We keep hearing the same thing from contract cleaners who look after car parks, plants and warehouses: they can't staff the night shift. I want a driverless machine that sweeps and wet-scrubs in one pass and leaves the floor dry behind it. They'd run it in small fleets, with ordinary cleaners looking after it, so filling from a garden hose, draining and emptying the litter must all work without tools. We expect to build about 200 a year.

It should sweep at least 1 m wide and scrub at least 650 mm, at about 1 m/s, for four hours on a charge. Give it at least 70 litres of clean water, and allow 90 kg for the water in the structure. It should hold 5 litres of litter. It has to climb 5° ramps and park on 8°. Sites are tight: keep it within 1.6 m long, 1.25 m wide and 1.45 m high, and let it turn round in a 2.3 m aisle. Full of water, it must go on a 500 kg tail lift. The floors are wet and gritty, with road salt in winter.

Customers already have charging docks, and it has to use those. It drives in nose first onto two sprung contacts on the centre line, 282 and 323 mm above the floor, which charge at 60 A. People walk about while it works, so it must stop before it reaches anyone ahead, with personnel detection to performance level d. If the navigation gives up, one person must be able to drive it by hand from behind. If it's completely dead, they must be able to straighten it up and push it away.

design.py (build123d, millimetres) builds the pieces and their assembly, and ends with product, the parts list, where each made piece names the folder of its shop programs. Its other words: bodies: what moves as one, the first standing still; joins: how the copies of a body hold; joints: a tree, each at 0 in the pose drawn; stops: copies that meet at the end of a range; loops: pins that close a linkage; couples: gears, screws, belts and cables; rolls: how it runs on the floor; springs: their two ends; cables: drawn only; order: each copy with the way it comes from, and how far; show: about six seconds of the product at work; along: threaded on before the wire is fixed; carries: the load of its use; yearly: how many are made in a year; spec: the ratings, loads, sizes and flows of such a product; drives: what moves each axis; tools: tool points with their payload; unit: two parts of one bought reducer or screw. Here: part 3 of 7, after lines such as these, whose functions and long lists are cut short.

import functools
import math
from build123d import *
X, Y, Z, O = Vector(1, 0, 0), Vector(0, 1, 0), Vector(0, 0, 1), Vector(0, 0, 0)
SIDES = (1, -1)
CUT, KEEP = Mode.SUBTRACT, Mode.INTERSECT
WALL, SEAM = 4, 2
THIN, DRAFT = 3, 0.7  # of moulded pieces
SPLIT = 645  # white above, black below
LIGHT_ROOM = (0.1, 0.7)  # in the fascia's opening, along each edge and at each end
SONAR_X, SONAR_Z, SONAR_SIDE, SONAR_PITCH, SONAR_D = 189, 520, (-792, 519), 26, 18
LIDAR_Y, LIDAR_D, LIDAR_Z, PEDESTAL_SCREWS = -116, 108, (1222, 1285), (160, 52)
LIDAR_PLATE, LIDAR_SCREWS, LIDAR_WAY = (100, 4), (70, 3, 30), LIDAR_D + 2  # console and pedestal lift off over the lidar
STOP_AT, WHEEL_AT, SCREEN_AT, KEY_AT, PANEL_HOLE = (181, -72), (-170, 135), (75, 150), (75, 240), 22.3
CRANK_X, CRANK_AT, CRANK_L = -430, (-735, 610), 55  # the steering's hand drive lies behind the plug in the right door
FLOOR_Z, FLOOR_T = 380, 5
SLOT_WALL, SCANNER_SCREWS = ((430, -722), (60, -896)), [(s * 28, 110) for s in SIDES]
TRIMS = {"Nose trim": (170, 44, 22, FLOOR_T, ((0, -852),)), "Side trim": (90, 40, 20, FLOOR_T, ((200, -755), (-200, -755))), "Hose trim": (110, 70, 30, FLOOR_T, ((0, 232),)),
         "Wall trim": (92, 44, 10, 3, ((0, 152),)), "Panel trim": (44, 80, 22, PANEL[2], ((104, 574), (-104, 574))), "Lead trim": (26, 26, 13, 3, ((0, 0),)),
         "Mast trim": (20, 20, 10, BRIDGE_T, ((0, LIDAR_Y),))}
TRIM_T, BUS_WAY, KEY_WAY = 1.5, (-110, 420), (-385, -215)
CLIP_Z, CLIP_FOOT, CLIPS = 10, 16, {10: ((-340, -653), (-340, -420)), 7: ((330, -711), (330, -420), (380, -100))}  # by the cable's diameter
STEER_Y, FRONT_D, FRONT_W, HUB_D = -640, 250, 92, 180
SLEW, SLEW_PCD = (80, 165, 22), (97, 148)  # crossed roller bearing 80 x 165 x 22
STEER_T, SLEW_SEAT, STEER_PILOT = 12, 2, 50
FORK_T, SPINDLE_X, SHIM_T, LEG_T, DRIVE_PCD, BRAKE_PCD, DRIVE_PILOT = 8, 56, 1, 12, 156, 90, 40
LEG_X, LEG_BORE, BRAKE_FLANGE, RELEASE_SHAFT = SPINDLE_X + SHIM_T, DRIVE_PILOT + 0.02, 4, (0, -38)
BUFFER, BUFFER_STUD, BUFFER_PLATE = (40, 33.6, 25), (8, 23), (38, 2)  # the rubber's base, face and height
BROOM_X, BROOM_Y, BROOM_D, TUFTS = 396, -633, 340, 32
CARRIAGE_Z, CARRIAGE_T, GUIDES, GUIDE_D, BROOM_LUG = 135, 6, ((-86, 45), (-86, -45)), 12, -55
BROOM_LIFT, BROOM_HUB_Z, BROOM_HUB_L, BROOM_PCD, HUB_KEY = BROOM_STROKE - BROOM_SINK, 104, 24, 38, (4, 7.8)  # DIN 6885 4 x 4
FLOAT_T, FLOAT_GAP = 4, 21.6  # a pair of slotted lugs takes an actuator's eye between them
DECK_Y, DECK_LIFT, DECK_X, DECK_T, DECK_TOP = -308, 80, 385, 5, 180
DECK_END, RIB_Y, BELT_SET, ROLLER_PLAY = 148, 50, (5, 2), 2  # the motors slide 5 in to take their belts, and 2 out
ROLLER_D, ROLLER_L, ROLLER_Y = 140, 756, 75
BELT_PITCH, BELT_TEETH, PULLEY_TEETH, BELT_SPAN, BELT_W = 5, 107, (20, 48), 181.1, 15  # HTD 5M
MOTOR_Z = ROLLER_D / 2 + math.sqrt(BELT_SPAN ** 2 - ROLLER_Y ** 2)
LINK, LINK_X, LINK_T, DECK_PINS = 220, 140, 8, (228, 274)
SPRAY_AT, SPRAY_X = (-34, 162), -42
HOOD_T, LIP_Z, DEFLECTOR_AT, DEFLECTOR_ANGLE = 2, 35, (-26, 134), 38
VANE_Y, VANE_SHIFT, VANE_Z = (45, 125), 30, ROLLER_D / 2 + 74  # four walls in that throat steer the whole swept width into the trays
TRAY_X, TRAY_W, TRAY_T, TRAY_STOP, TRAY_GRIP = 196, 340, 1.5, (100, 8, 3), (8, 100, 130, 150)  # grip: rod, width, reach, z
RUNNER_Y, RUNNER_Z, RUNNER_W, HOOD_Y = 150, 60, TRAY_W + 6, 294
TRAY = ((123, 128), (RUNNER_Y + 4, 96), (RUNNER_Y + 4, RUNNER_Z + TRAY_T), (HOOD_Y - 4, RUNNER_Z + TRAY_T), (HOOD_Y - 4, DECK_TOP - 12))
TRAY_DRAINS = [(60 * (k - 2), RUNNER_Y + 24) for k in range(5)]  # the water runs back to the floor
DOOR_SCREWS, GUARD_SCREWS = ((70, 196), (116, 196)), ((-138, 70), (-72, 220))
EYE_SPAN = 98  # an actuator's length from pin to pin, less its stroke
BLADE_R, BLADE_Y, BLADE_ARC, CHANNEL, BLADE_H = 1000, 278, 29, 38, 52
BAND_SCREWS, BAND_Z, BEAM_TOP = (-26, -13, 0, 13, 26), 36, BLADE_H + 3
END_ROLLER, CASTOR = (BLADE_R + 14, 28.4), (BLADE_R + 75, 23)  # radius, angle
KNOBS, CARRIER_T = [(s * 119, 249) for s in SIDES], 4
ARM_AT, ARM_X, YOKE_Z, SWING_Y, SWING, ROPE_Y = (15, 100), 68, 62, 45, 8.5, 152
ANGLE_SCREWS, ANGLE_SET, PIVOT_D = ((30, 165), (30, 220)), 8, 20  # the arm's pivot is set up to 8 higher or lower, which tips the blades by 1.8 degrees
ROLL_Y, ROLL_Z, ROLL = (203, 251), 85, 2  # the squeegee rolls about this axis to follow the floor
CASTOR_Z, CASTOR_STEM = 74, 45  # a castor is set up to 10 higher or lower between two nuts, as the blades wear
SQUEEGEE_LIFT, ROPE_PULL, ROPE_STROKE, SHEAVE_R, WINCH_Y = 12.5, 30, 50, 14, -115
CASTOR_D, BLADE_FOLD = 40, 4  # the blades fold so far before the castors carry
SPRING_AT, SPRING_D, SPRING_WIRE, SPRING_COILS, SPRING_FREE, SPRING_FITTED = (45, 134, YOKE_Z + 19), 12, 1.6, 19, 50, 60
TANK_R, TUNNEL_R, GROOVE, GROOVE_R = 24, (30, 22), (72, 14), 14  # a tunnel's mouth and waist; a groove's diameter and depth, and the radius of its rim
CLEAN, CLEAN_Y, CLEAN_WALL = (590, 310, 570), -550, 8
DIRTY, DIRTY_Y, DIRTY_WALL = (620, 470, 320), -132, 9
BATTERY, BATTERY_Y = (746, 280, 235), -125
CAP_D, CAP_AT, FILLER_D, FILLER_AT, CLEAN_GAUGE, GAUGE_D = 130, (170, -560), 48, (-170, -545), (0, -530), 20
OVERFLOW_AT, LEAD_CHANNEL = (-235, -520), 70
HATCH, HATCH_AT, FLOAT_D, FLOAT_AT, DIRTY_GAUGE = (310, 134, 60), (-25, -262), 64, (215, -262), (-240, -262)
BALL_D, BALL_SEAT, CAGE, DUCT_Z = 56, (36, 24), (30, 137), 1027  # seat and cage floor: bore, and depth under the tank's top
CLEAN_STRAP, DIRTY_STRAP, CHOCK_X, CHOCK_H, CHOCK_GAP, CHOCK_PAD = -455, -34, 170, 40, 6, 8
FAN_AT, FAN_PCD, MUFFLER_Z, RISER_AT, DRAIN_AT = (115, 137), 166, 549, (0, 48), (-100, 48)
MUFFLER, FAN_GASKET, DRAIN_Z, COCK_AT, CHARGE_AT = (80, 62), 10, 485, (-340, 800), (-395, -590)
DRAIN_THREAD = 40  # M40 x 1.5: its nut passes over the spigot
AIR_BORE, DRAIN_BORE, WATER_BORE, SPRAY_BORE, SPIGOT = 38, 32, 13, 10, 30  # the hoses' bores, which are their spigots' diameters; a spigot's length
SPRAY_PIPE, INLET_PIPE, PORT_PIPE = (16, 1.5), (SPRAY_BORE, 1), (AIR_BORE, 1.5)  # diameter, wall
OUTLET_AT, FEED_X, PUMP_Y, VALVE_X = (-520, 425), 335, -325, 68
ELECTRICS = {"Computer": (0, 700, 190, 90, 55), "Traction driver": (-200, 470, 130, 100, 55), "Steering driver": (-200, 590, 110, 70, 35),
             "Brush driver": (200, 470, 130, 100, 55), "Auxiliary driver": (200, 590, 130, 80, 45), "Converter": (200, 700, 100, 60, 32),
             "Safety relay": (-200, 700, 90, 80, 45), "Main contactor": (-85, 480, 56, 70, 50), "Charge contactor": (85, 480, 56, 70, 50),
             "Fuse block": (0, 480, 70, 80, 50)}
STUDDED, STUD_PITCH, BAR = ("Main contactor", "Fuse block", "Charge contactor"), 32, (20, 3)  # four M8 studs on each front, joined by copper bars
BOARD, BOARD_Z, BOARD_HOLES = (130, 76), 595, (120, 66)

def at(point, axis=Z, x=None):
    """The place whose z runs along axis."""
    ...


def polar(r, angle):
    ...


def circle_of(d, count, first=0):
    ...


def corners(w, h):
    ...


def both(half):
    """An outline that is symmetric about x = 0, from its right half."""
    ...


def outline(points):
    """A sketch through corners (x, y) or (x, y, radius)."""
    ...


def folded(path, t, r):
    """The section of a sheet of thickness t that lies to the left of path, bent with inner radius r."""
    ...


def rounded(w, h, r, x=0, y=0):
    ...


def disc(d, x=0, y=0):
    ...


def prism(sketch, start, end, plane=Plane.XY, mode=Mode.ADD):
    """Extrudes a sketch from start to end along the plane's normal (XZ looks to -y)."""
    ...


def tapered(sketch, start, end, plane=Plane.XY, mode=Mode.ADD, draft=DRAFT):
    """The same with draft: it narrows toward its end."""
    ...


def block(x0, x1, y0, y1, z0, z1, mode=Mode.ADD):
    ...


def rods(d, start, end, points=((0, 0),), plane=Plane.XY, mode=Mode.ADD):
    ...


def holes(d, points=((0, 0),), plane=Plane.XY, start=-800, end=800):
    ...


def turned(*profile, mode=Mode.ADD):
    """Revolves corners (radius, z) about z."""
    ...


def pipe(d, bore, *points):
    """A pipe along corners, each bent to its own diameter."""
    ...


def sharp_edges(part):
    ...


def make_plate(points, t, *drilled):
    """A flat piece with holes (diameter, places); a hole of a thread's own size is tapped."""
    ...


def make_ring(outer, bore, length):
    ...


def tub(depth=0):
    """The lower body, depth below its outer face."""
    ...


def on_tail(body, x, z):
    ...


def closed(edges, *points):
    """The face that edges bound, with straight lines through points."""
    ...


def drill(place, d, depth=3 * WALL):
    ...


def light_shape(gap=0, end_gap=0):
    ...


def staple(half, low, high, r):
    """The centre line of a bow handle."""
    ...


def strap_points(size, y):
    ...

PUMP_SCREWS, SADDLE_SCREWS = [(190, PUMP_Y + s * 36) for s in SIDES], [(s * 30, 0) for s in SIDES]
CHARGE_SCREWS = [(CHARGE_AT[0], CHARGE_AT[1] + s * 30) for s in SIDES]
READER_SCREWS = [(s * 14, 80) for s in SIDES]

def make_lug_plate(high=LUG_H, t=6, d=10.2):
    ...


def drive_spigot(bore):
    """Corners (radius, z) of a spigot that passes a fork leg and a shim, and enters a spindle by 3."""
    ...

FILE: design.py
def make_tower():
    return make_plate([(-50, DECK_TOP), (50, DECK_TOP), (14, DECK_PINS[1] + 14, 10), (-14, DECK_PINS[1] + 14, 10)], LINK_T, (8, [(0, z) for z in DECK_PINS]))


def make_link():
    return make_plate([(-13, -13, 12), (LINK + 13, -13, 12), (LINK + 13, 13, 12), (-13, 13, 12)], LINK_T, (12, [(0, 0), (LINK, 0)]))


def make_pipe(d, wall, length, *drilled):
    with BuildPart() as pipe:
        add(make_ring(d, d - 2 * wall, length))
        for hole, angle, places in drilled:
            holes(hole, [(0, z) for z in places], Plane.XZ.rotated((0, 0, angle)), 0, d)
    return pipe.part


def make_spray_bar():
    """Its jets point down onto the front roller."""
    return make_pipe(*SPRAY_PIPE, 2 * DECK_X, (2, -40, [DECK_X + 90 * (k - 3.5) for k in range(8)]), (10, 180, [DECK_X + SPRAY_X]))


def make_spray_inlet():
    return make_pipe(*INLET_PIPE, 40)


def make_tray():
    half = TRAY_W / 2 - TRAY_T
    with BuildPart() as tray:
        prism(folded(TRAY, TRAY_T, 2), -half, half, Plane.YZ)
        holes(7, TRAY_DRAINS)
    return tray.part


def make_tray_end():
    lip, knee, front, back, top = TRAY
    return make_plate([lip, knee, (*front, 3), (*back, 3), top, (RUNNER_Y, top[1], 10)], TRAY_T)


def tray_grip_path():
    d, wide, reach, _ = TRAY_GRIP
    return staple(wide / 2, 0, reach, 1.5 * d)


def make_tray_grip():
    with BuildPart() as grip:
        sweep(Plane(tray_grip_path() @ 0) * disc(TRAY_GRIP[0]), tray_grip_path())
    return grip.part


def make_tray_runner():
    """A channel under the hood, in which a tray lies between two stops."""
    half, top = RUNNER_W / 2, DECK_TOP - HOOD_T
    with BuildPart() as runner:
        prism(folded([(-half, top), (-half, RUNNER_Z), (half, RUNNER_Z), (half, top)], TRAY_T, TRAY_T), -HOOD_Y, -RUNNER_Y, Plane.XZ)
        holes(12, TRAY_DRAINS)
    return runner.part


def make_tray_stop():
    w, h, t = TRAY_STOP
    return make_plate(both([(w / 2, 0), (w / 2, h, 2)]), t)


def make_litter_wall():
    """Two of them meet as a prow in the middle, and one slants in from each end."""
    long, high = round(math.hypot(VANE_Y[1] - VANE_Y[0], VANE_SHIFT)), DECK_TOP - HOOD_T - VANE_Z
    with BuildPart() as wall:
        block(0, long, 0, high, -TRAY_T / 2, TRAY_T / 2)
    return wall.part


def make_boss():
    """Tapped M8 and welded on."""
    with BuildPart() as boss:
        turned((4, 0), (10, 0), (10, 9.5), (9.5, 10), (4, 10))
    return boss.part


def make_bearing_housing():  # seat for two 6202 bearings
    with BuildPart() as housing:
        turned((18, 0), (33, 0), (33, 7), (22, 7), (22, 25), (14, 25), (14, 22), (17.5, 22), (17.5, 0.5))
        holes(5, circle_of(54, 3, 90))
    return housing.part


def make_plug(beyond):
    """Its shaft ends beyond the housing's face; its head enters the roller's core, and drives it by a cross pin."""
    with BuildPart() as plug:
        turned((0, -beyond), (7, -beyond), (7.5, 0.5 - beyond), (7.5, 22), (10, 22), (10, 28), (34.9, 28), (34.9, 46), (32, 50), (0, 50))
        holes(6, start=-beyond, end=14 - beyond)
        holes(8, [(0, 38)], Plane.XZ)
        if beyond > 0:  # keyway, DIN 6885 5 x 5
            prism(rounded(5, 16, 2.5, 0, -14), 4.5, 9, Plane.XZ, CUT)
    return plug.part


PULLEY_X = 10  # from a side plate's inner face to the pulleys


def make_drive_plug():
    return make_plug(PULLEY_X + BELT_W + 4.5)


def make_idler_plug():
    return make_plug(-0.5)


def guard_body(inset):
    lean, w = math.degrees(math.atan2(MOTOR_Z - ROLLER_D / 2, ROLLER_Y)), 93 - 2 * inset
    with BuildPart() as body:
        tapered(Pos(-ROLLER_Y / 2, (MOTOR_Z + ROLLER_D / 2) / 2) * Rot(0, 0, lean) * rounded(BELT_SPAN + w, w, w), 0, 38 - inset)
        fillet(body.faces().sort_by(Axis.Z)[-1].edges(), 3 - inset)
    return body.part


def make_belt_guard():
    with BuildPart() as guard:
        add(guard_body(0))
        for x, y in GUARD_SCREWS:
            tapered(rounded(38, 16, 8, x + 11, y), 0, THIN)
        add(guard_body(2), mode=CUT)
        holes(4.5, GUARD_SCREWS)
    return guard.part


# ---------------------------------------------------------------- squeegee

def on_blade(r, angle):
    """A point at a radius and an angle from the middle of the squeegee's arc."""
    return r * math.sin(math.radians(angle)), BLADE_Y - BLADE_R + r * math.cos(math.radians(angle))


def arc_band(r0, r1, angle):
    ends = [[on_blade(r, a) for a in (-angle, 0, angle)] for r in (r0, r1)]
    return Sketch([Face(Wire([*(Edge.make_three_point_arc(*e) for e in ends), *(Edge.make_line(ends[0][k], ends[1][k]) for k in (0, 2))]))])


def band_screw(r, angle, way):
    return at((*on_blade(r, angle), BAND_Z), Vector(*polar(1, 90 - angle)) * way)


# Rolled strips: inner radius, thickness, half angle, lower edge, screw hole
STRIPS = {"Front band": (BLADE_R - 4.5, 1.5, BLADE_ARC - 1.8, 22, 4.5), "Front blade": (BLADE_R - 3, 3, BLADE_ARC, 0, 4.5), "Front wall": (BLADE_R, 4, BLADE_ARC, 20, 4),
          "Rear wall": (BLADE_R + CHANNEL - 4, 4, BLADE_ARC, 20, 4), "Rear blade": (BLADE_R + CHANNEL, 4, BLADE_ARC + 0.7, 0, 4.5), "Rear band": (BLADE_R + CHANNEL + 4, 1.5, BLADE_ARC - 1, 22, 4.5)}
NOTCHES, NOTCH = (-22, -16, -10, -4, 4, 10, 16, 22), (8, 12)  # they let the water in


def make_strip(name):
    r, t, angle, low, d = STRIPS[name]
    with BuildPart() as strip:
        prism(arc_band(r, r + t, angle), low, BLADE_H)
        for a in BAND_SCREWS:
            drill(band_screw(r, a, 1), d)
        for a in NOTCHES * (name == "Front blade"):
            prism(rounded(NOTCH[0], 2 * NOTCH[1], 4, 0, -BAND_Z), -6, 6, Plane(band_screw(r, a, 1).position, x_dir=Vector(*polar(1, 180 - a)), z_dir=Vector(*polar(1, 90 - a))), CUT)
    return strip.part


def make_end_wall():
    w = CHANNEL / 2 - 4.1
    return make_plate(both([(w, 20), (w, BLADE_H)]), 4, (4, [(0, BAND_Z)]))


def make_end_blade():
    """Shuts the channel's end, so that the fan's air comes in through the front blade's notches."""
    w = CHANNEL / 2 - 0.1
    return make_plate(both([(w, 0), (w, BLADE_H)]), 4, (4.5, [(0, BAND_Z)]))


def pair(r, angle):
    return [on_blade(r, s * angle) for s in SIDES]


def make_beam():
    with BuildPart() as beam:
        prism(arc_band(BLADE_R - 3, BLADE_R + CHANNEL + 4, BLADE_ARC), 0, 3)
        for x, y in KNOBS:  # ears for the carrier
            prism(rounded(40, 56, 16, x, y + 10), 0, 3)
        holes(30, [on_blade(BLADE_R + CHANNEL / 2, 0)])
        holes(9, KNOBS)
    return beam.part


def make_castor_bracket():
    """Stands on the beam over the rear wall, and reaches aft along x to a castor's stem."""
    leg = BLADE_R + CHANNEL + 2 - CASTOR[0]
    with BuildPart() as bracket:
        prism(folded([(leg, BEAM_TOP), (leg, CASTOR_Z), (16, CASTOR_Z)], 4, 4), -18, 18, Plane.XZ)
        holes(8.5)
    return bracket.part


def make_suction_port():
    return make_pipe(*PORT_PIPE, 45)

def make_roller_post():
    with BuildPart() as post:
        turned((0, 0), (12, 0), (12, 9), (7.9, 9), (7.9, 31), (7.5, 31.4), (0, 31.4))
        holes(8, start=11.4, end=32)
    return post.part


def make_end_roller():
    with BuildPart() as roller:
        turned((8, 0), (33, 0), (35, 2), (35, 20), (33, 22), (8, 22))
    return roller.part


STOP_R = 60  # of the pin that ends the swing, and carries the lifted squeegee's overhang


def make_yoke():
    """Its rear corners lie 3 over the carrier, and end the roll."""
    fore, aft = ROLL_Y
    with BuildPart() as yoke:
        prism(outline(both([(26, SWING_Y - 22, 18), (40, 150, 40), (86, 215, 15), (86, aft, 6)])), 0, 4)
        holes(8, [(0, SWING_Y), (0, SWING_Y + STOP_R)])
        prism(rounded(42, 12, 2, 0, fore - 6), -1, 9, mode=CUT)  # for the carrier's front lug
    return yoke.part


def make_yoke_lug():
    return make_lug_plate(ROLL_Z - YOKE_Z - 4, LINK_T, 8)


def make_carrier():
    x, y = KNOBS[0]
    with BuildPart() as carrier:
        prism(outline(both([(30, ROLL_Y[0] - 15, 8), (x + 22, y - 21, 10), (x + 22, y + 17, 8)])), 0, CARRIER_T)
        for s in SIDES:  # open to the rear: a squeegee that catches on something slips out from under its wing screws
            prism(rounded(9, 49, 5, s * x, y + 20), -1, 9, mode=CUT)
    return carrier.part


def make_carrier_lug():
    return make_lug_plate(ROLL_Z - BEAM_TOP - CARRIER_T, LINK_T, 12)


def make_pivot_plate():
    """Its slots set the height of the arm's pivot, and with it the blades' angle."""
    (y, z), top = ARM_AT, ANGLE_SCREWS[1][1] + 24
    with BuildPart() as plate:
        prism(outline([(y - 17, z - 17, 16), (y + 15, z - 17, 16), (48, 140, 20), (48, top, 8), (12, top, 8), (y - 17, z + 20, 20)]), 0, LINK_T)
        holes(PIVOT_D + 0.2, [ARM_AT])
        for p in ANGLE_SCREWS:
            prism(rounded(9, 9 + 2 * ANGLE_SET, 9, *p), -1, 9, mode=CUT)
    return plate.part


def make_pivot_bar():
    r = PIVOT_D / 2
    with BuildPart() as bar:
        turned((0, -ARM_X), (r - 0.5, -ARM_X), (r, 0.5 - ARM_X), (r, ARM_X - 0.5), (r - 0.5, ARM_X), (0, ARM_X))
        for s in SIDES:
            holes(8, start=s * (ARM_X - 18), end=s * ARM_X)
    return bar.part


def make_spring_eye():
    with BuildPart() as eye:
        prism(outline(both([(7, 0), (7, 23, 3)])), -1.5, 1.5)
        prism(rounded(5, 10, 3, 0, 12.5), -2, 2, mode=CUT)
    return eye.part


def make_spring():  # its hooks hang in the eyes
    return make_ring(SPRING_D, SPRING_D - 2 * SPRING_WIRE, SPRING_FITTED)


def make_lift_arm():
    (y, z), w, low = ARM_AT, ARM_X + 5.2, YOKE_Z + 5
    with BuildPart() as arm:
        prism(folded([(-w, z + 16), (-w, low), (w, low), (w, z + 16)], 4, 4), -ROPE_Y - 20, 2, Plane.XZ)
        prism(outline([(y + 20, z + 16), (ROPE_Y + 20, low + 25), (ROPE_Y + 20, z + 16)]), -100, 100, Plane.YZ, CUT)  # the trays pass over the raised arm
        holes(12, [ARM_AT], Plane.YZ)
        holes(12, [(0, SWING_Y)])
        with BuildSketch():
            SlotArc(ThreePointArc(*[Vector(0, SWING_Y) + Vector(*polar(STOP_R, 90 + k * (SWING - 0.15))) for k in (-1, 0, 1)], mode=Mode.PRIVATE), 12.4)
        extrude(amount=200, mode=CUT)
    return arm.part


# ---------------------------------------------------------------- tanks: rotomoulded polyethylene.

def tank_block(size, depth):
    with Locations((0, 0, size[2] / 2)):
        box = Box(*(side - 2 * depth for side in size))
    fillet(box.edges(), TANK_R - depth)


def tunnel(length, wall, depth):
    """Ties two facing walls together."""
    mouth, waist = (r + depth for r in TUNNEL_R)
    half = [(0, -1), (mouth + 20, -1), (mouth + 20, depth), (mouth, depth, 2 * wall - depth)]
    with BuildPart(mode=Mode.PRIVATE) as core:
        turned(*half, (waist, length / 2), *((r, length - z, *more) for r, z, *more in half[::-1]))
    return core.part


def clean_body(depth=0):
    """Two tunnels tie front and back together against the water's head; the channel in its front leaves the steering axis free."""
    (w, d, h), (groove, deep) = CLEAN, GROOVE
    out, cores = groove / 2 - deep, [at((s * 150, -d / 2, 250), Y) * tunnel(d, CLEAN_WALL, depth) for s in SIDES]
    with BuildPart() as body:
        tank_block(CLEAN, depth)
        prism(rounded(LEAD_CHANNEL + 2 * depth, 200 + LEAD_CHANNEL + 2 * depth, LEAD_CHANNEL, 0, STEER_Y - CLEAN_Y - 100), -1, h + 1, mode=CUT)
        holes(groove + 2 * depth, [(0, d / 2 + out)])
        holes(groove + 2 * depth, [(s * (w / 2 + out), k * h / 3) for s in SIDES for k in (1, 2)], Plane.XZ)
        holes(groove + 2 * depth, [(s * 74, z) for s in SIDES for z in (-out - 8, h + out + 8)], Plane.XZ)
        fillet(sharp_edges(body.part), GROOVE_R - depth)
        add(cores, mode=CUT)
    return body.part


def dirty_body(depth=0):
    """Three tunnels prop floor and roof apart against the fan's vacuum, and grooves stiffen the walls."""
    (w, d, h), (groove, deep) = DIRTY, GROOVE
    out, cores = groove / 2 - deep, [Pos(170 * k, 0) * tunnel(h, DIRTY_WALL, depth) for k in (-1, 0, 1)]
    with BuildPart() as body:
        tank_block(DIRTY, depth)
        holes(groove + 2 * depth, [(x, s * (d / 2 + out)) for x in (-235, -105, 0, 105, 235) for s in SIDES])
        holes(groove + 2 * depth, [(s * (w / 2 + out), y) for y in (-150, -45, 45, 150) for s in SIDES])
        fillet(sharp_edges(body.part), GROOVE_R - depth)
        add(cores, mode=CUT)
    return body.part


def clean_openings():
    """The openings in the roof, the floor and the left wall: width, height, corner radius, and the middle in the tank."""
    roof = [(CAP_D, CAP_AT), (FILLER_D, FILLER_AT), (GAUGE_D, CLEAN_GAUGE)]
    return {"+Z": [(d, d, d / 2, (x, y - CLEAN_Y, CLEAN[2])) for d, (x, y) in roof],
            "-Z": [(DRAIN_BORE, DRAIN_BORE, DRAIN_BORE / 2, (OVERFLOW_AT[0], OVERFLOW_AT[1] - CLEAN_Y, 0))],
            "+X": [(GAUGE_D, GAUGE_D, GAUGE_D / 2, (CLEAN[0] / 2, OUTLET_AT[0] - CLEAN_Y, OUTLET_AT[1] - FLOOR_Z))]}


def dirty_openings():
    roof = [(*HATCH, HATCH_AT), (FLOAT_D, FLOAT_D, FLOAT_D / 2, FLOAT_AT), (GAUGE_D, GAUGE_D, GAUGE_D / 2, DIRTY_GAUGE)]
    return {"+Z": [(w, h, r, (x, y - DIRTY_Y, DIRTY[2])) for w, h, r, (x, y) in roof],
            "-Z": [(d, d, d / 2, (x, y - DIRTY_Y, 0)) for d, (x, y) in ((AIR_BORE, RISER_AT), (DRAIN_BORE, DRAIN_AT))]}


def make_tank(body, wall, openings):
    outer, inner = body(), body(wall)
    with BuildPart() as tank:
        add(outer)
        add(inner, mode=CUT)
        for face, rows in openings.items():
            for w, h, r, middle in rows:
                prism(rounded(w, h, r), -wall - 1, 1, Plane(middle, x_dir=Y if "X" in face else X, z_dir={"+Z": Z, "-Z": -Z, "+X": X}[face]), CUT)
    return tank.part


def make_clean_tank():
    return make_tank(clean_body, CLEAN_WALL, clean_openings())


def make_dirty_tank():
    return make_tank(dirty_body, DIRTY_WALL, dirty_openings())


def make_vehicle_board():
    return make_plate([(x, y, 3) for x, y in both([(BOARD[0] / 2, -BOARD[1] / 2), (BOARD[0] / 2, BOARD[1] / 2)])], 1.6, (3.2, corners(*BOARD_HOLES)))


# ---------------------------------------------------------------- bought: fasteners and bearings

def hexagon(across):
    return outline(circle_of(across / math.cos(math.pi / 6), 6))


def make_cap_screw(d, length):  # ISO 4762
    head, key = {3: (5.5, 2.5), 4: (7, 3), 5: (8.5, 4), 6: (10, 5), 8: (13, 6), 10: (16, 8)}[d]
    with BuildPart() as screw:
        turned((0, -length), (d / 2 - 0.5, -length), (d / 2, 0.5 - length), (d / 2, 0), (head / 2, 0), (head / 2, 0.9 * d), (head / 2 - 0.1 * d, d), (0, d))
        prism(hexagon(key), 0.45 * d, d, mode=CUT)
    return screw.part


def make_button_screw(d, length):  # ISO 7380
    head, key = {4: (7.6, 2.5), 5: (9.5, 3), 6: (10.5, 4), 8: (14, 5)}[d]
    with BuildPart() as screw:
        turned((0, -length), (d / 2 - 0.5, -length), (d / 2, 0.5 - length), (d / 2, 0), (head / 2, 0), (head / 2, 0.3 * d, d / 5), (head / 4, 0.55 * d), (0, 0.55 * d))
        prism(hexagon(key), 0.22 * d, d, mode=CUT)
    return screw.part


def make_tapping_screw(d, length):
    with BuildPart() as screw:
        turned((0, -length), (0.1 * d, -length), (d / 2, 0.8 * d - length), (d / 2, 0), (0.95 * d, 0), (0.95 * d, 0.48 * d), (0.62 * d, 0.83 * d), (0, 0.83 * d))
        for w, h in ((d, 0.8), (0.8, d)):
            block(-w / 2, w / 2, -h / 2, h / 2, 0.4 * d, d, CUT)
    return screw.part


def make_shoulder_screw(length):  # ISO 7379, 10 mm shoulder, M8
    with BuildPart() as screw:
        turned((0, -length - 13), (3.4, -length - 13), (4, -length - 12.4), (4, -length), (4.98, -length), (4.98, 0), (8, 0), (8, 6.4), (7.4, 7), (0, 7))
        prism(hexagon(5), 3, 7, mode=CUT)
    return screw.part


def make_set_screw(d, length):  # ISO 4026
    with BuildPart() as screw:
        rods(d, -length, 0)
        prism(hexagon(d / 2), -length / 2, 0, mode=CUT)
    return screw.part


def make_wing_screw(length):
    with BuildPart() as screw:
        turned((0, -length), (4, -length), (4, 0), (10, 0), (10, 3), (6, 14), (0, 14))
        prism(outline(both([(7, 4), (22, 14, 4), (21, 25, 4), (8, 13)])), -2, 2, Plane.XZ)
    return screw.part


def make_thumb_screw(length):  # DIN 653 M5
    with BuildPart() as screw:
        turned((0, -length), (2, -length), (2.5, 0.5 - length), (2.5, 0), (9.5, 0), (10, 0.5), (10, 3.5), (9.5, 4), (0, 4))
    return screw.part


def make_wing_nut():  # DIN 315 M8
    with BuildPart() as nut:
        turned((0, 0), (8, 0), (6.4, 10.4), (0, 10.4))
        prism(outline(both([(7, 3.7), (21.5, 15.6, 3), (16, 22, 3), (6, 10.4)])), -1.6, 1.6, Plane.XZ)
        holes(8)
    return nut.part


def make_nut(d, across, high):
    with BuildPart() as nut:
        prism(hexagon(across), 0, high)
        holes(d)
    return nut.part


def make_lock_nut(d=8):  # ISO 7040
    across, flats, high = {5: (8, 4.7, 6.3), 8: (13, 6.8, 9.2)}[d]
    with BuildPart() as nut:
        prism(hexagon(across), 0, flats)
        rods(across - 1, flats, high)
        holes(d)
    return nut.part


def make_pin(d, length):
    with BuildPart() as pin:
        turned((0, 0), (d / 2 - 0.5, 0), (d / 2, 1), (d / 2, length - 1), (d / 2 - 0.5, length), (0, length))
    return pin.part


def make_key():
    with BuildPart() as key:
        prism(rounded(5, 16, 2.5, 0, -14), 4.5, 9.5, Plane.XZ)
    return key.part


def raceway(bore, outer, width, play, inset):
    """The inner ring's outside, with the groove that the balls run in."""
    r, half = bore / 2 + 0.16 * (outer - bore) + play, width / 5 - play
    return [(r, inset), *((r - deep, width / 2 + s * half) for deep, s in ((0, -1), (1.2, -1), (1.2, 1), (0, 1))), (r, width - inset)]


def make_inner_ring(bore, outer, width):
    with BuildPart() as race:
        turned((bore / 2, 0), *raceway(bore, outer, width, 0, 0), (bore / 2, width))
    return race.part


def make_outer_ring(bore, outer, width):
    """With its balls and seals."""
    r = outer / 2 - 0.16 * (outer - bore)
    with BuildPart() as race:
        turned((r, 0.3), (r, 0), (outer / 2, 0), (outer / 2, width), (r, width), (r, width - 0.3), *raceway(bore, outer, width, 0.03, 0.3)[::-1])
    return race.part


def make_bush():
    with BuildPart() as bush:
        turned((5.02, -1), (9, -1), (9, 0), (6.04, 0), (6.04, 8.2), (5.6, 8.7), (5.02, 8.7))
    return bush.part


def make_slew_outer():
    with BuildPart() as race:
        turned((62.25, 0), (81.5, 0), (82.5, 1), (82.5, 22), (62.25, 22), (62.25, 17.2), (68.45, 11), (62.25, 4.8))
        holes(5.5, circle_of(SLEW_PCD[1], 10, 18))
        holes(9.5, circle_of(SLEW_PCD[1], 10, 18), end=5.4)
    return race.part


def make_slew_inner():
    with BuildPart() as race:  # the crossed rollers are drawn as one ridge
        turned((40, 0), (61.75, 0), (61.75, 4.8), (62.15, 4.8), (68.35, 11), (62.15, 17.2), (61.75, 17.2), (61.75, 22), (40, 22))
        holes(5, circle_of(SLEW_PCD[0], 10, 18))
    return race.part


# ---------------------------------------------------------------- bought: drives

def make_angle_reader():
    with BuildPart() as reader:
        block(-19, 19, 60.5, 87, 0, 14)
        holes(3.4, READER_SCREWS)
    return reader.part


def gland(point, way):
    """The keyed socket of a motor's lead; its mouth lies at point."""
    rods(16, -14, 0, plane=Plane(point, z_dir=way))


def make_steering_motor():
    with BuildPart() as motor:
        turned((7.03, -3), (STEER_PILOT / 2 - 0.5, -3), (STEER_PILOT / 2 - 0.01, -2.5), (STEER_PILOT / 2 - 0.01, 0), (34, 0), (34, 80), (38, 80), (38, 176), (28, 180), (28, 204), (0, 204), (0, 30.2), (7.03, 30.2))
        prism(rounded(80, 80, 6), 0, 8)
        gland((-18, 0, 216), Z)
        rods(16, 204, 216)  # the flexible shaft is screwed onto the rotor's rear end here; that end is not drawn
        holes(14.06, end=30.2)
        holes(6.6, corners(65, 65))
    return motor.part


def make_steering_shaft():
    with BuildPart() as shaft:
        rods(13.95, -47, 30)
        block(0, 9, -2.48, 2.48, -46, -21)  # its key
    return shaft.part


def make_crank_socket():
    """The outer end of the flexible shaft. Its hexagon takes a crank or a cordless driver, and its clutch slips when the fork stands at a stop;
    it is drawn in one with its bush"""
    with BuildPart() as end:
        turned((0, -CRANK_L), (8, -CRANK_L), (8, -40), (10, -40), (10, -15), (11, -15), (11, 0), (15, 0), (15, 4), (0, 4))
        prism(hexagon(8), 4, 18)
    return end.part


def make_steering_buffer():
    base, face, high = BUFFER
    with BuildPart() as rubber:
        turned((0, -high), (face / 2, -high, 2.4), (base / 2, 0), (0, 0))
        holes(BUFFER_PLATE[0], start=-BUFFER_PLATE[1])
    return rubber.part


def make_buffer_stud():
    """The rubber is bonded to its plate."""
    with BuildPart() as bolt:
        rods(BUFFER_PLATE[0], -BUFFER_PLATE[1], 0)
        rods(BUFFER_STUD[0], 0, BUFFER_STUD[1])
    return bolt.part


def make_door_plug():
    r = PANEL_HOLE / 2 + 0.04
    with BuildPart() as plug:  # a lip behind the wall keeps it in
        turned((r - 2, -5), (r - 0.4, -5), (r, -4.2), (r, 0), (15, 0), (14, 2), (0, 2), (0, 0), (r - 2, 0))
    return plug.part


def make_traction_motor():
    with BuildPart() as motor:
        turned(*drive_spigot(14.06), (92, 0), (92, 9), (66, 9), (66, 70), (58, 81), (0, 81), (0, 76), (7.03, 76), (7.03, 68), (36, 68), (36, 14), (7.03, 14))
        for k in (k for k in range(16) if k % 4 != 2):  # cooling fins
            prism(outline([(60, 8), (90, 8), (90, 14), (66, 68), (60, 68)]), -3, 3, Plane.XZ.rotated((0, 0, 22.5 * k)))
        block(-19, 19, 60, 88, 26, 58)  # terminal box
        holes(9, circle_of(DRIVE_PCD, 4, 45))
    return motor.part


def flat(d, start, end):
    """Mills a flat toward -y on a shaft."""
    block(-d, d, -d, 1 - d / 2, start, end, CUT)


def flatted(d, start, end):
    """A bore with a flat toward -y."""
    r, y = d / 2, 1 - d / 2
    x = math.sqrt(r * r - y * y)
    prism(closed([Edge.make_three_point_arc((-x, y), (0, r), (x, y))], (x, y), (-x, y)), start, end, mode=CUT)


def make_traction_rotor():
    out = LEG_X + LEG_T
    tail = out + BRAKE_FLANGE + 59  # ends clear of the bottom of the encoder's blind bore
    with BuildPart() as rotor:
        rods(14, -out - 75.8, tail)
        rods(71, -out - 67.5, -out - 14.5)
        flat(14, -out + 10, tail)
    return rotor.part


def make_spindle():
    """Either fixed half of the hub reducer."""
    with BuildPart() as spindle:
        turned((12.05, 5.1), (55, 5.1), (55, 47), (86, 47), (86, SPINDLE_X), (12.05, SPINDLE_X))
        holes(LEG_BORE, start=SPINDLE_X - 4)
        holes(8, circle_of(DRIVE_PCD, 4, 45))
    return spindle.part


def make_reducer_hub():
    r = HUB_D / 2 + 0.045  # the tyre's band goes on with 0.09 of interference
    with BuildPart() as hub:
        turned((55.04, -45), (r - 1, -45), (r, -44), (r, 44), (r - 1, 45), (55.04, 45), (55.04, 5), (20.5, 5), (20.5, -5), (55.04, -5))
    return hub.part


def make_sun():
    with BuildPart() as sun:
        rods(24, -40, 40)
        rods(40, -5, 5)
        flatted(14.02, -40, 40)
    return sun.part


def make_encoder_hub():
    with BuildPart() as hub:
        rods(22, 0, 17)
        flatted(14.02, 0, 17)
    return hub.part


def make_tyre(outer, bore, width, edge):
    with BuildPart() as tyre:
        turned((bore / 2, 0), (outer / 2, 0, edge), (outer / 2, width, edge), (bore / 2, width))
    return tyre.part


def make_brake():
    with BuildPart() as brake:
        turned((39, 0), (51.5, 0), (51.5, 43), (16, 43), (16, 9), (39, 9))
        holes(5.3, circle_of(BRAKE_PCD, 3, 90))
        holes(3, [(s * 27, 0) for s in SIDES], start=35)
        holes(8.06, [RELEASE_SHAFT], start=20)
        holes(12.06, [RELEASE_SHAFT], start=20, end=26)
    return brake.part


def make_brake_release():
    """A quarter turn of this cam shaft lifts the brake's armature, and it stays there in a notch."""
    with BuildPart() as shaft:
        rods(12, 20.03, 25.97)
        rods(8, 25, 84)
        flat(8, 75, 84)
    return shaft.part


def make_release_switch():
    """It feels the armature through the brake's rim, and opens whenever the brake is off, by coil or by hand."""
    with BuildPart() as switch:
        block(-10, 10, 45, 58, 9, 21)
        holes(103)
    return switch.part


def make_release_lever():
    with BuildPart() as lever:
        rods(22, 0, 9)
        prism(rounded(14, 66, 7, 0, 30), 2, 8)
        flatted(8.04, 0, 9)
        holes(4, [(0, 4.5)], Plane.XZ, 0, 20)
    return lever.part


def make_brake_disc():
    with BuildPart() as rotor:
        rods(76, 2.1, 8.9)
        rods(30, 8.9, 20)
        flatted(14.02, 0, 20)
    return rotor.part


def make_motor_encoder():
    with BuildPart() as encoder:
        rods(42, 0, 20)
        prism(rounded(64, 12, 6), 0, 2)
        holes(22.06, end=17.2)
        holes(3.4, [(s * 27, 0) for s in SIDES])
    return encoder.part


def make_motor(d, length, pilot, shaft, screw, pcd):
    """A round motor behind its face at z = 0."""
    with BuildPart() as motor:
        turned((0, -3), (pilot / 2, -3), (pilot / 2, 0), (d / 2, 0), (d / 2, 0.28 * length), (d / 2 - 2, 0.28 * length), (d / 2 - 2, length - 24), (d / 2, length - 24), (d / 2, length, 5), (0, length))
        gland((0, d / 2 + 10, length - 14), Y)
        holes(shaft + 0.06, end=30.2)
        holes(screw, circle_of(pcd, 4, 45), end=12)
    return motor.part


def make_motor_shaft(d, out):
    with BuildPart() as shaft:
        rods(d, -out, 30)
        flat(d, -out, -8)
    return shaft.part


def make_broom_shaft():
    end = BROOM_HUB_Z - CARRIAGE_TOP
    with BuildPart() as shaft:
        rods(11.97, end, 30)
        rods(17, end + BROOM_HUB_L, -4)  # the screw draws the hub up against this shoulder
        block(0, 7.5, -1.98, 1.98, end + 2, end + 22)  # its key
        holes(6, end=end + 16)
    return shaft.part


def make_actuator(stroke):
    """Its rear pin lies along x at the origin; the rod comes out toward +z."""
    with BuildPart() as case:
        prism(rounded(22, 42, 11, 0, 10), -9.9, 9.9, Plane.YZ)
        block(-3.1, 3.1, -12, 12, -12, 17, CUT)
        holes(10.1, plane=Plane.YZ)
        prism(rounded(42, 74, 14, 0, -20.5), 20, 48)
        rods(33, 48, EYE_SPAN - 20 + stroke)
        rods(38, 48, 106, [(0, -38)])
        holes(26, start=50, end=58 + stroke)
        holes(20.06, start=50)
    return case.part


def make_actuator_rod(stroke, forked=False):
    tail, half = 50 - EYE_SPAN - stroke, FLOAT_GAP / 2 - 0.2
    with BuildPart() as rod:
        rods(25.9, tail, tail + 8)
        rods(20, tail, -19)
        prism(outline([(-10, -19), (10, -19), (10, 10, 9), (-10, 10, 9)]), -half, half, Plane.YZ)
        if forked:
            block(-3.1, 3.1, -12, 12, -17, 12, CUT)
        holes(10.1, plane=Plane.YZ)
    return rod.part


def make_linear_bush():  # LMH12L
    with BuildPart() as bush:
        prism(rounded(42, 26, 12), 0, 6)
        rods(21, 6, 57)
        holes(GUIDE_D + 0.04)
        holes(4.5, [(-16, 0), (16, 0)])
    return bush.part


def make_saddle():
    with BuildPart() as saddle:
        half = [(18, -36, 17.9), (18, -1.5), (38, -1.5), (38, 0), (16.5, 0), (16.5, -34.5, 16.4)]
        prism(outline(both(half)), -7, 7, Plane.XZ)
        holes(4.5, SADDLE_SCREWS)
    return saddle.part


def make_sheave():
    r = SHEAVE_R - 1.3
    with BuildPart() as sheave:
        turned((5.02, -4.8), (18, -4.8), (18, -3.5), (r, -1.4), (r, 1.4), (18, 3.5), (18, 4.8), (5.02, 4.8))
    return sheave.part


def belt_point(s, h):
    """The point s along the belt, clockwise from where it leaves the motor's pulley, and h outside the pitch line."""
    r1, r2 = (n * BELT_PITCH / (2 * math.pi) for n in PULLEY_TEETH)
    a = math.asin((r1 - r2) / BELT_SPAN)
    run, wrap = BELT_SPAN * math.cos(a), r2 * (math.pi - 2 * a)
    if s < run:
        return (r1 + h) * math.sin(a) + s * math.cos(a), (r1 + h) * math.cos(a) - s * math.sin(a)
    if s < run + wrap:
        t = math.pi / 2 - a - (s - run) / r2
        return BELT_SPAN + (r2 + h) * math.cos(t), (r2 + h) * math.sin(t)
    if s < 2 * run + wrap:
        return BELT_SPAN + (r2 + h) * math.sin(a) - (s - run - wrap) * math.cos(a), -(r2 + h) * math.cos(a) - (s - run - wrap) * math.sin(a)
    t = a - math.pi / 2 - (s - 2 * run - wrap) / r1
    return (r1 + h) * math.cos(t), (r1 + h) * math.sin(t)


def pulley_phase(wheel):
    """The turn that puts a groove of the motor's (0) or the roller's (1) pulley under a tooth."""
    x, y = belt_point((44.5 if wheel else BELT_TEETH - 4.5) * BELT_PITCH, 0)
    return math.degrees(math.atan2(y, x - wheel * BELT_SPAN))


def make_belt():
    tooth = ((-1.5, -0.65), (-0.7, -2.4), (0.7, -2.4), (1.5, -0.65))
    r1, r2 = (n * BELT_PITCH / (2 * math.pi) + 1.2 for n in PULLEY_TEETH)
    a = math.asin((r1 - r2) / BELT_SPAN)
    (x1, y1), (x2, y2) = (r1 * math.sin(a), r1 * math.cos(a)), (BELT_SPAN + r2 * math.sin(a), r2 * math.cos(a))
    back = [Edge.make_three_point_arc((x2, y2), (BELT_SPAN + r2, 0), (x2, -y2)), Edge.make_three_point_arc((x1, -y1), (-r1, 0), (x1, y1)), Edge.make_line((x1, y1), (x2, y2))]
    inside = Wire.make_polygon([belt_point((k + 0.5) * BELT_PITCH + u, h + 0.12) for k in range(BELT_TEETH) for u, h in tooth])
    with BuildPart() as belt:
        prism(Sketch([Face(closed(back, (x2, -y2), (x1, -y1)).face().outer_wire(), [inside])]), -BELT_W / 2, BELT_W / 2)
    return belt.part


def make_pulley(teeth):
    """Seen from outside, z counts from the side plate's inner face."""
    r, end = teeth * BELT_PITCH / (2 * math.pi) - 0.6, PULLEY_X + BELT_W + 5
    step = 180 / teeth / 2.5
    with BuildPart() as pulley:
        prism(outline([polar(r - h, 360 * k / teeth + u * step) for k in range(teeth) for u, h in ((-1.75, 0), (-1.2, 2.1), (1.2, 2.1), (1.75, 0))]), PULLEY_X, end)
        if teeth == PULLEY_TEETH[0]:  # only the motor's pulley has flanges
            for z in (PULLEY_X, end - 1.5):
                rods(2 * r + 6, z, z + 1.5)
            rods(26, end, end + 8)
            flatted(14.02, 0, 50)
            holes(4, [(0, end + 4)], Plane.XZ, 0, 20)
        else:
            rods(21, 0, PULLEY_X)
            holes(15)
            block(-2.5, 2.5, -9.8, 0, -1, 50, CUT)
    return pulley.part


# ---------------------------------------------------------------- bought: brushes and castors

def make_broom():
    root, tip = Vector(30, 0, 102), Vector(BROOM_D / 2 - 2, 0, 2.6)
    with BuildPart() as tuft:
        rods(6, 0, (tip - root).length, plane=Plane(root, z_dir=tip - root))
    with BuildPart() as broom:
        turned((0, 96), (10, 96), (12, 88), (36, 88), (42, 98), (40, 108), (28, 122), (0, 122))
        with PolarLocations(0, TUFTS):
            add(tuft.part)
        holes(24, start=BROOM_HUB_Z - 2.5)  # clears the hub's washer
        holes(12)
        holes(5.3, circle_of(BROOM_PCD, 3, 60))
    return broom.part


def make_roller():
    """Its drive end lies toward +z. Each of the sixteen rows of tufts on its plastic core is drawn as one rib"""
    half = ROLLER_L / 2
    with BuildPart() as roller:
        prism(outline([polar(r, 22.5 * k + a) for k in range(16) for r, a in ((43, -7), (ROLLER_D / 2, -6), (ROLLER_D / 2, 6), (43, 7))]), -half, half)
        holes(70)
        for start, end in ((DECK_X - 42 - ROLLER_PLAY, half), (-half, 42 + ROLLER_PLAY - DECK_X - DECK_T)):  # for the plugs' cross pins, with room for the core to grow
            block(-4.1, 4.1, -40.3, 40.3, start, end, CUT)
    return roller.part


def make_castor():
    axle = CASTOR_D / 2 + BLADE_FOLD - BLADE_H
    with BuildPart() as fork:
        prism(outline([(-14, 0), (14, 0), (7, axle - 7, 5), (-7, axle - 7, 5)]), -13, 13, Plane.YZ)
        block(-9.3, 9.3, -20, 20, -50, -6, CUT)
        rods(6, -13, 13, [(0, axle)], Plane.YZ)
        rods(8, 0, CASTOR_STEM)
    return fork.part


# ---------------------------------------------------------------- bought: water and air.

def make_hatch(w, h, r):  # the lid, which comes off by hand, is one body with its neck
    """A neck with its lid; the lid has a grip."""
    ring = lambda grow: rounded(w + 2 * grow, h + 2 * grow, r + grow)
    with BuildPart() as hatch:
        for grow, start, end in ((-0.1, -12, 0), (12, 0, 5), (5, 5, 14)):
            prism(ring(grow), start, end)
        prism(ring(-5), -12, 10, mode=CUT)
        block(-45, 45, -5, 5, 13, 26)
    return hatch.part


def make_fitting(d, inside, window=0):
    """A spin-weld pipe; its flange lies against the tank at z = 0, and the tank is toward +z. A riser is shut at the top, and its window looks away from the float."""
    with BuildPart() as fitting:
        rods(d - 0.1, -SPIGOT - 3, inside)
        rods(d + 10, -3, 0)
        holes(d - 6, end=inside - 3 * bool(window))
        if window:
            block(-d, 0, -d, d, inside - 3 - window, inside - 3, CUT)
    return fitting.part


def ball_z(bore, depth, side):
    """The height of the float ball's middle when it lies on a bore (1) or under it (-1)."""
    return side * (math.sqrt(BALL_D ** 2 - bore ** 2) / 2 + 0.03) - depth


def make_float_pipe():
    """A cage hangs from the tank's roof at z = 0. The air leaves upward through a seat that looks down, and the rising ball shuts it."""
    (bore, seat), (hole, floor), r, high = BALL_SEAT, CAGE, FLOAT_D / 2 - 0.1, DUCT_Z - SPLIT - DIRTY[2]
    with BuildPart() as unit:
        turned((hole / 2, -floor), (hole / 2, -floor - 3), (r, -floor - 3), (r, 0), (r + 10, 0), (r + 10, 3), (AIR_BORE / 2 - 3, 3), (bore / 2, -seat),
               (BALL_D / 2 + 0.5, -seat), (BALL_D / 2 + 0.5, -floor))
        for k in range(3):
            prism(rounded(20, floor - seat - 10, 6, 0, -(floor + seat) / 2), -40, 40, Plane.XZ.rotated((0, 0, 60 * k)), CUT)
        pipe(AIR_BORE, AIR_BORE - 6, (0, 0, 3), (0, 0, high), (0, AIR_BORE + SPIGOT, high))
    return unit.part


def make_float_ball():
    with BuildPart() as ball:
        Sphere(BALL_D / 2)
    return ball.part


def make_fan_pipe():
    """It is pushed into the fan's inlet at z = 0."""
    high = DUCT_Z - FAN.position.Z
    with BuildPart() as duct:
        pipe(AIR_BORE, AIR_BORE - 4, (0, 0, -30), (0, 0, high), (0, -AIR_BORE - SPIGOT, high))
    return duct.part


def make_outlet_tap():
    """The tank lies toward +z, and the spigot points along x."""
    out = CLEAN[0] / 2 - FEED_X
    with BuildPart() as tap:
        rods(GAUGE_D - 0.1, -24, CLEAN_WALL)
        rods(GAUGE_D + 10, -3, 0)
        rods(10, 8, 20, [(0, -14)], Plane.XZ)
        prism(rounded(36, 8, 4, -10, -14), 20, 24, Plane.XZ)
        holes(WATER_BORE - 3, start=-24)
        pipe(WATER_BORE, WATER_BORE - 3, (0, 0, -24), (0, 0, out), (WATER_BORE + SPIGOT, 0, out))
    return tap.part


def make_fill_coupling():
    """A garden hose clicks onto it. The float valve in its can shuts the mains off 60 under the tank's top; it is drawn open"""
    r = FILLER_D / 2 - 0.1
    with BuildPart() as coupling:
        turned((r - 3, -100), (r, -100), (r, 0), (r + 8, 0), (r + 8, 3), (15, 3), (15, 18), (8, 18), (8, 30), (6, 31), (8, 33), (8, 44), (4.5, 44), (4.5, -20), (r - 3, -20))
    return coupling.part


def make_trim(name):
    w, h, r, t, _ = TRIMS[name]
    with BuildPart() as trim:
        for grow, start, end in ((TRIM_T - 0.02, 0, t), (TRIM_T + 3, -TRIM_T, 0), (TRIM_T + 3, t, t + TRIM_T)):
            prism(rounded(w + 2 * grow, h + 2 * grow, r + grow), start, end)
        prism(rounded(w, h, r), -9, 9, mode=CUT)
    return trim.part


def make_cable_clip(d):
    with BuildPart() as clip:
        rods(d + 3, -6, 6, [(0, CLIP_Z)], Plane.XZ)
        block(d / 2 - 1.5, d / 2 + 1.4, -6, 6, 0, CLIP_Z)
        block(d / 2 - 1.5, CLIP_FOOT + 6, -6, 6, 0, 3)
        holes(d + 0.1, [(0, CLIP_Z)], Plane.XZ)
        holes(5.3, [(CLIP_FOOT, 0)])
    return clip.part


def make_grommet():
    with BuildPart() as grommet:
        turned((2.5, -5), (4.6, -5), (5.04, -4), (5.04, 0), (7, 0), (7, 1.5), (2.5, 1.5))
    return grommet.part


def make_level_sensor():
    with BuildPart() as sensor:
        turned((0, -14), (9.5, -14), (10, -13), (10, 0), (17, 0), (17, 14), (0, 14))
    return sensor.part


def make_fan():
    """Its inlet looks up, and its muffler reaches aft to the gasket on the tail's grille."""
    mouth = Plane(FAN.inverse() * muffler_end())
    middle, end = mouth.origin.Z, -mouth.origin.Y
    with BuildPart() as fan:
        turned((0, -40), (AIR_BORE / 2 - 3, -40), (AIR_BORE / 2 - 3, -30), (AIR_BORE / 2 - 0.02, -30), (AIR_BORE / 2 - 0.02, 0), (70, 0), (70, -125, 8), (46, -125), (46, -180), (36, -200), (0, -200))
        for k in range(3):
            prism(Rot(0, 0, 30 + 120 * k) * rounded(36, 22, 9, FAN_PCD / 2 - 9), -4, 0)
        rods(MUFFLER[0], end - 5, -30, [(0, middle)], Plane.XZ)
        holes(MUFFLER[1], [(0, middle)], Plane.XZ, end - 5, end + 20)
        holes(MUFFLER[0] + 10, plane=mouth, start=0, end=20)
        holes(5.5, circle_of(FAN_PCD, 3, 30))
    return fan.part


def muffler_end():
    """It lies parallel to the tail panel, which squeezes the foam gasket by three tenths."""
    point, normal = on_tail(tub(WALL), FAN_AT[0], MUFFLER_Z)
    return at(point - Y * 0.72 * FAN_GASKET, normal)


def make_pump():
    """Its ports lie along x at the origin."""
    foot = FLOOR_Z - OUTLET_AT[1]
    with BuildPart() as pump:
        rods(62, -60, 20, plane=Plane.YZ)
        prism(rounded(60, 66, 10), 20, 60, Plane.YZ)
        block(-30, 30, -20, 20, foot + 3, -20)
        block(-30, 30, -44, 44, foot, foot + 3)
        for start, end in ((-61, -48), (48, 61)):
            holes(14, plane=Plane.YZ, start=start, end=end)
        holes(5.5, [(0, s * 36) for s in SIDES], end=foot + 4)
    return pump.part


def make_water_valve():
    inlet = 130 - VALVE_X
    with BuildPart() as valve:
        block(-20, 20, -18, 18, -20, 16)
        rods(30, 16, 52)
        rods(22, 20, inlet, plane=Plane.YZ)
        rods(14.04, inlet, inlet + 11, plane=Plane.YZ)
        rods(SPRAY_BORE, -48, -20)
    return valve.part


def make_strainer():
    with BuildPart() as strainer:
        rods(14.04, -11, 0, plane=Plane.YZ)
        rods(26, 0, 50, plane=Plane.YZ)
        pipe(WATER_BORE, WATER_BORE - 3, (50, 0, 0), (FEED_X - 250, 0, 0), (FEED_X - 250, -WATER_BORE - SPIGOT, 0))
        rods(40, -38, 8, [(25, 0)])
    return strainer.part


def make_drain_elbow():
    """Passes through the tail panel, whose face lies at z = 0; outside it turns aside, along x."""
    with BuildPart() as elbow:
        pipe(DRAIN_BORE, DRAIN_BORE - 6, (0, 0, -14 - SPIGOT), (0, 0, DRAIN_BORE + 4), (DRAIN_BORE + SPIGOT, 0, DRAIN_BORE + 4))
        r = DRAIN_THREAD / 2
        turned((DRAIN_BORE / 2 - 1, -14), (r, -14), (r, 0), (r + 8, 0), (r + 8, 3), (DRAIN_BORE / 2 - 1, 3))
    return elbow.part


def make_drain_cock():
    """The end of the drain hose; it is taken from its clip, held over a gully, and opened."""
    with BuildPart() as cock:
        rods(DRAIN_BORE, -14 - SPIGOT, 80)
        rods(40, -14, 14)
        prism(rounded(44, 44, 4), 14, 58)
        holes(DRAIN_BORE - 8)
        holes(36.04, [(0, 36)], Plane.XZ, -18.02, 18.02)
        holes(12.04, [(0, 36)], Plane.XZ, -30, 0)
        block(12, 18, 22, 28, 44.02, 50)  # the lever's stops, shut and open
        block(-14, -8.02, 22, 28, 18, 24)
    return cock.part


def make_drain_plug():
    with BuildPart() as plug:
        rods(36, -18, 18, [(0, 36)], Plane.XZ)
        rods(12, -24, 0, [(0, 36)], Plane.XZ)
        prism(rounded(70, 16, 8, 24, 36), -30, -23, Plane.XZ)  # its lever
        holes(DRAIN_BORE - 8, [(0, 36)], Plane.YZ)
    return plug.part


def make_hose_clip():
    with BuildPart() as clip:
        rods(43, -8, 8, [(0, 28)], Plane.XZ)
        block(-10, 10, -8, 8, 0, 9)
        holes(39.96, [(0, 28)], Plane.XZ)
        block(-16, 16, -9, 9, 28, 60, CUT)
        rods(5, -14, 0)
    return clip.part

def make_chock_pad():
    with BuildPart() as pad:
        block(-28, 28, TANK_R - 4, CHOCK_H, -CHOCK_PAD, 0)
    return pad.part


def make_strap(size, r):
    """The T-bolt on its top draws it tight over 30 mm."""
    w, h = size[0] / 2, size[2]
    with BuildPart() as strap:
        half = [(w + 1.5, h + 1.5, r + 1.5), (w + 1.5, 1.5), (w + 25, 1.5), (w + 25, 0), (w, 0), (w, h, r)]
        prism(outline(both(half)), -15, 15, Plane.XZ)
        rods(13, -15, 15, [(s * 28, h + 7.5) for s in SIDES], Plane.XZ)
        rods(6, -28, 60, [(0, h + 8)], Plane.YZ)
        prism(Pos(0, h + 8) * hexagon(10), 33, 41, Plane.YZ)
        near, far = strap_points(size, 0)
        holes(5.5, [near])
        prism(rounded(7.5, 5.5, 5.5, *far), -1, 3, mode=CUT)  # this foot is slotted
    return strap.part


# ---------------------------------------------------------------- bought: electrics and sensors

def make_battery():
    w, d, h = BATTERY
    with BuildPart() as battery:
        prism(outline(both([(w / 2, 0), (w / 2, h, 8)])), -d / 2, d / 2, Plane.XZ)
        block(5 - w / 2, 75 - w / 2, -d / 2 - 14, -d / 2, 150, 200)  # its keyed power and CAN socket
    return battery.part


def make_unit(name):
    """A sealed unit with two ears, cooling ribs or a cover, and a socket at each side or four studs on its front."""
    _, _, w, h, d = ELECTRICS[name]
    with BuildPart() as unit:
        prism(rounded(w, h, 4), 0, d)
        prism(rounded(16, h + 28, 4), 0, 2)
        for k in range(int(w // 12) - 1 if w > 90 else 0):
            block(12 * k - w / 2 + 10, 12 * k - w / 2 + 16, -h / 2, h / 2, d - 8, d, CUT)
        if name in STUDDED:
            rods(8, d, d + 15, corners(STUD_PITCH, STUD_PITCH))
        else:
            block(-w / 2 - 5, w / 2 + 5, -h / 3, h / 3, 8, 24)
        holes(4.5, [(0, s * (h / 2 + 7)) for s in SIDES])
    return unit.part


def make_ring_lug():  # its barrel points along x
    with BuildPart() as lug:
        prism(rounded(30, 16, 8, 7), 0, BAR[1])
        rods(10, 16, 34, [(0, 6)], Plane.YZ)
        holes(8.4)
    return lug.part


def make_charge_socket():  # it faces the right door
    with BuildPart() as socket:
        prism(rounded(24, 76, 6), 0, 3)
        block(-22, 22, -22, 22, 0, 52)
        for s in SIDES:
            block(-23, -2, s * 2, s * 19, 28, 48, CUT)
        holes(5.5, [(0, y - CHARGE_AT[1]) for _, y in CHARGE_SCREWS])
    return socket.part


def make_standoff(d, across, length):
    with BuildPart() as standoff:
        prism(hexagon(across), 0, length)
        rods(d, -6, 0)
        holes(d, start=length - 7)
    return standoff.part


def make_lidar():
    with BuildPart() as lidar:
        rods(LIDAR_D, 0, LIDAR_Z[1] - LIDAR_Z[0] - 19)
        holes(4, circle_of(*LIDAR_SCREWS), end=8)
    return lidar.part


def make_lidar_cap():
    with BuildPart() as top:
        turned((0, 0), (LIDAR_D / 2, 0), (LIDAR_D / 2, 19, 2), (0, 19))
    return top.part


def make_scanner():
    """The safety scanner hangs with its head in the slot; z = 0 is the slot's floor."""
    with BuildPart() as scanner:
        prism(rounded(80, 80, 4, 0, -40), 46, 96)
        block(-36, 36, -4, 0, 96, 118)
        with Locations((0, -46, 24)):
            Cone(28, 32, 44)
        holes(5.5, SCANNER_SCREWS, Plane.XZ)
    return scanner.part


def make_camera(w, h, d, back=0):
    with BuildPart() as camera:
        prism(rounded(w, h, 3), 0, d)
        if back:
            fillet(camera.faces().sort_by(Axis.Z)[0].edges(), back)
    return camera.part


def make_floor_camera():
    with BuildPart() as camera:
        add(make_camera(73.7, 27.7, 14))
        block(-35, 35, -13.85, -12.35, 13, 36)  # its glare shade lies on the scoop's floor
    return camera.part


def make_wide_camera():
    with BuildPart() as camera:
        prism(rounded(246, 72, 26), -30, 0)
        prism(rounded(229.6, 59.6, 22), 0, 3.5)
    return camera.part


def make_rear_camera():
    with BuildPart() as camera:
        add(make_camera(76, 32, 20))
        rods(22, -14, 0)
    return camera.part


def make_sonar():
    eyes = [(s * SONAR_PITCH / 2, 0) for s in SIDES]
    with BuildPart() as sonar:
        prism(rounded(60, 32, 16), 0, 2)
        rods(SONAR_D - 0.2, -18, 0, eyes)
        rods(22, 2, 3.5, eyes)
        holes(15, eyes, start=2)
    return sonar.part


def make_flank_sensor():
    with BuildPart() as sensor:
        turned((0, -14), (7.9, -14), (7.9, 0), (20, 0), (18, 9, 4), (0, 9))
    return sensor.part


def make_light_strip():  # made to order for this fascia; diffuser, LED strip and carrier are one body
    with BuildPart() as strip:
        prism(light_shape(*LIGHT_ROOM), 780, 1100, Plane.XZ)
        add(tub(-1), mode=KEEP)
        add(tub(10), mode=CUT)
    return strip.part


def make_stop_button():
    with BuildPart() as button:
        turned((0, -15), (11, -15), (11, 0), (14.5, 0), (14.5, 7), (12, 9), (12, 13), (20, 16), (20, 21, 2), (10, 24), (0, 24))
    return button.part


def switch_head():
    turned((0, -15), (11, -15), (11, 0), (15, 0), (15, 7.5), (13.5, 9), (9.5, 9), (9.5, 10), (0, 10))


def make_key_switch():
    with BuildPart() as head:
        switch_head()
        block(-1, 1, -4, 4, 10, 24)
        prism(rounded(24, 20, 7, 0, 32), -1, 1, Plane.YZ)
    return head.part


def make_paddle():
    with BuildPart() as head:
        switch_head()
        prism(rounded(60, 12, 6), 10, 26)
    return head.part


def make_release_button():
    with BuildPart() as head:
        switch_head()
        rods(18, 10, 13)
    return head.part
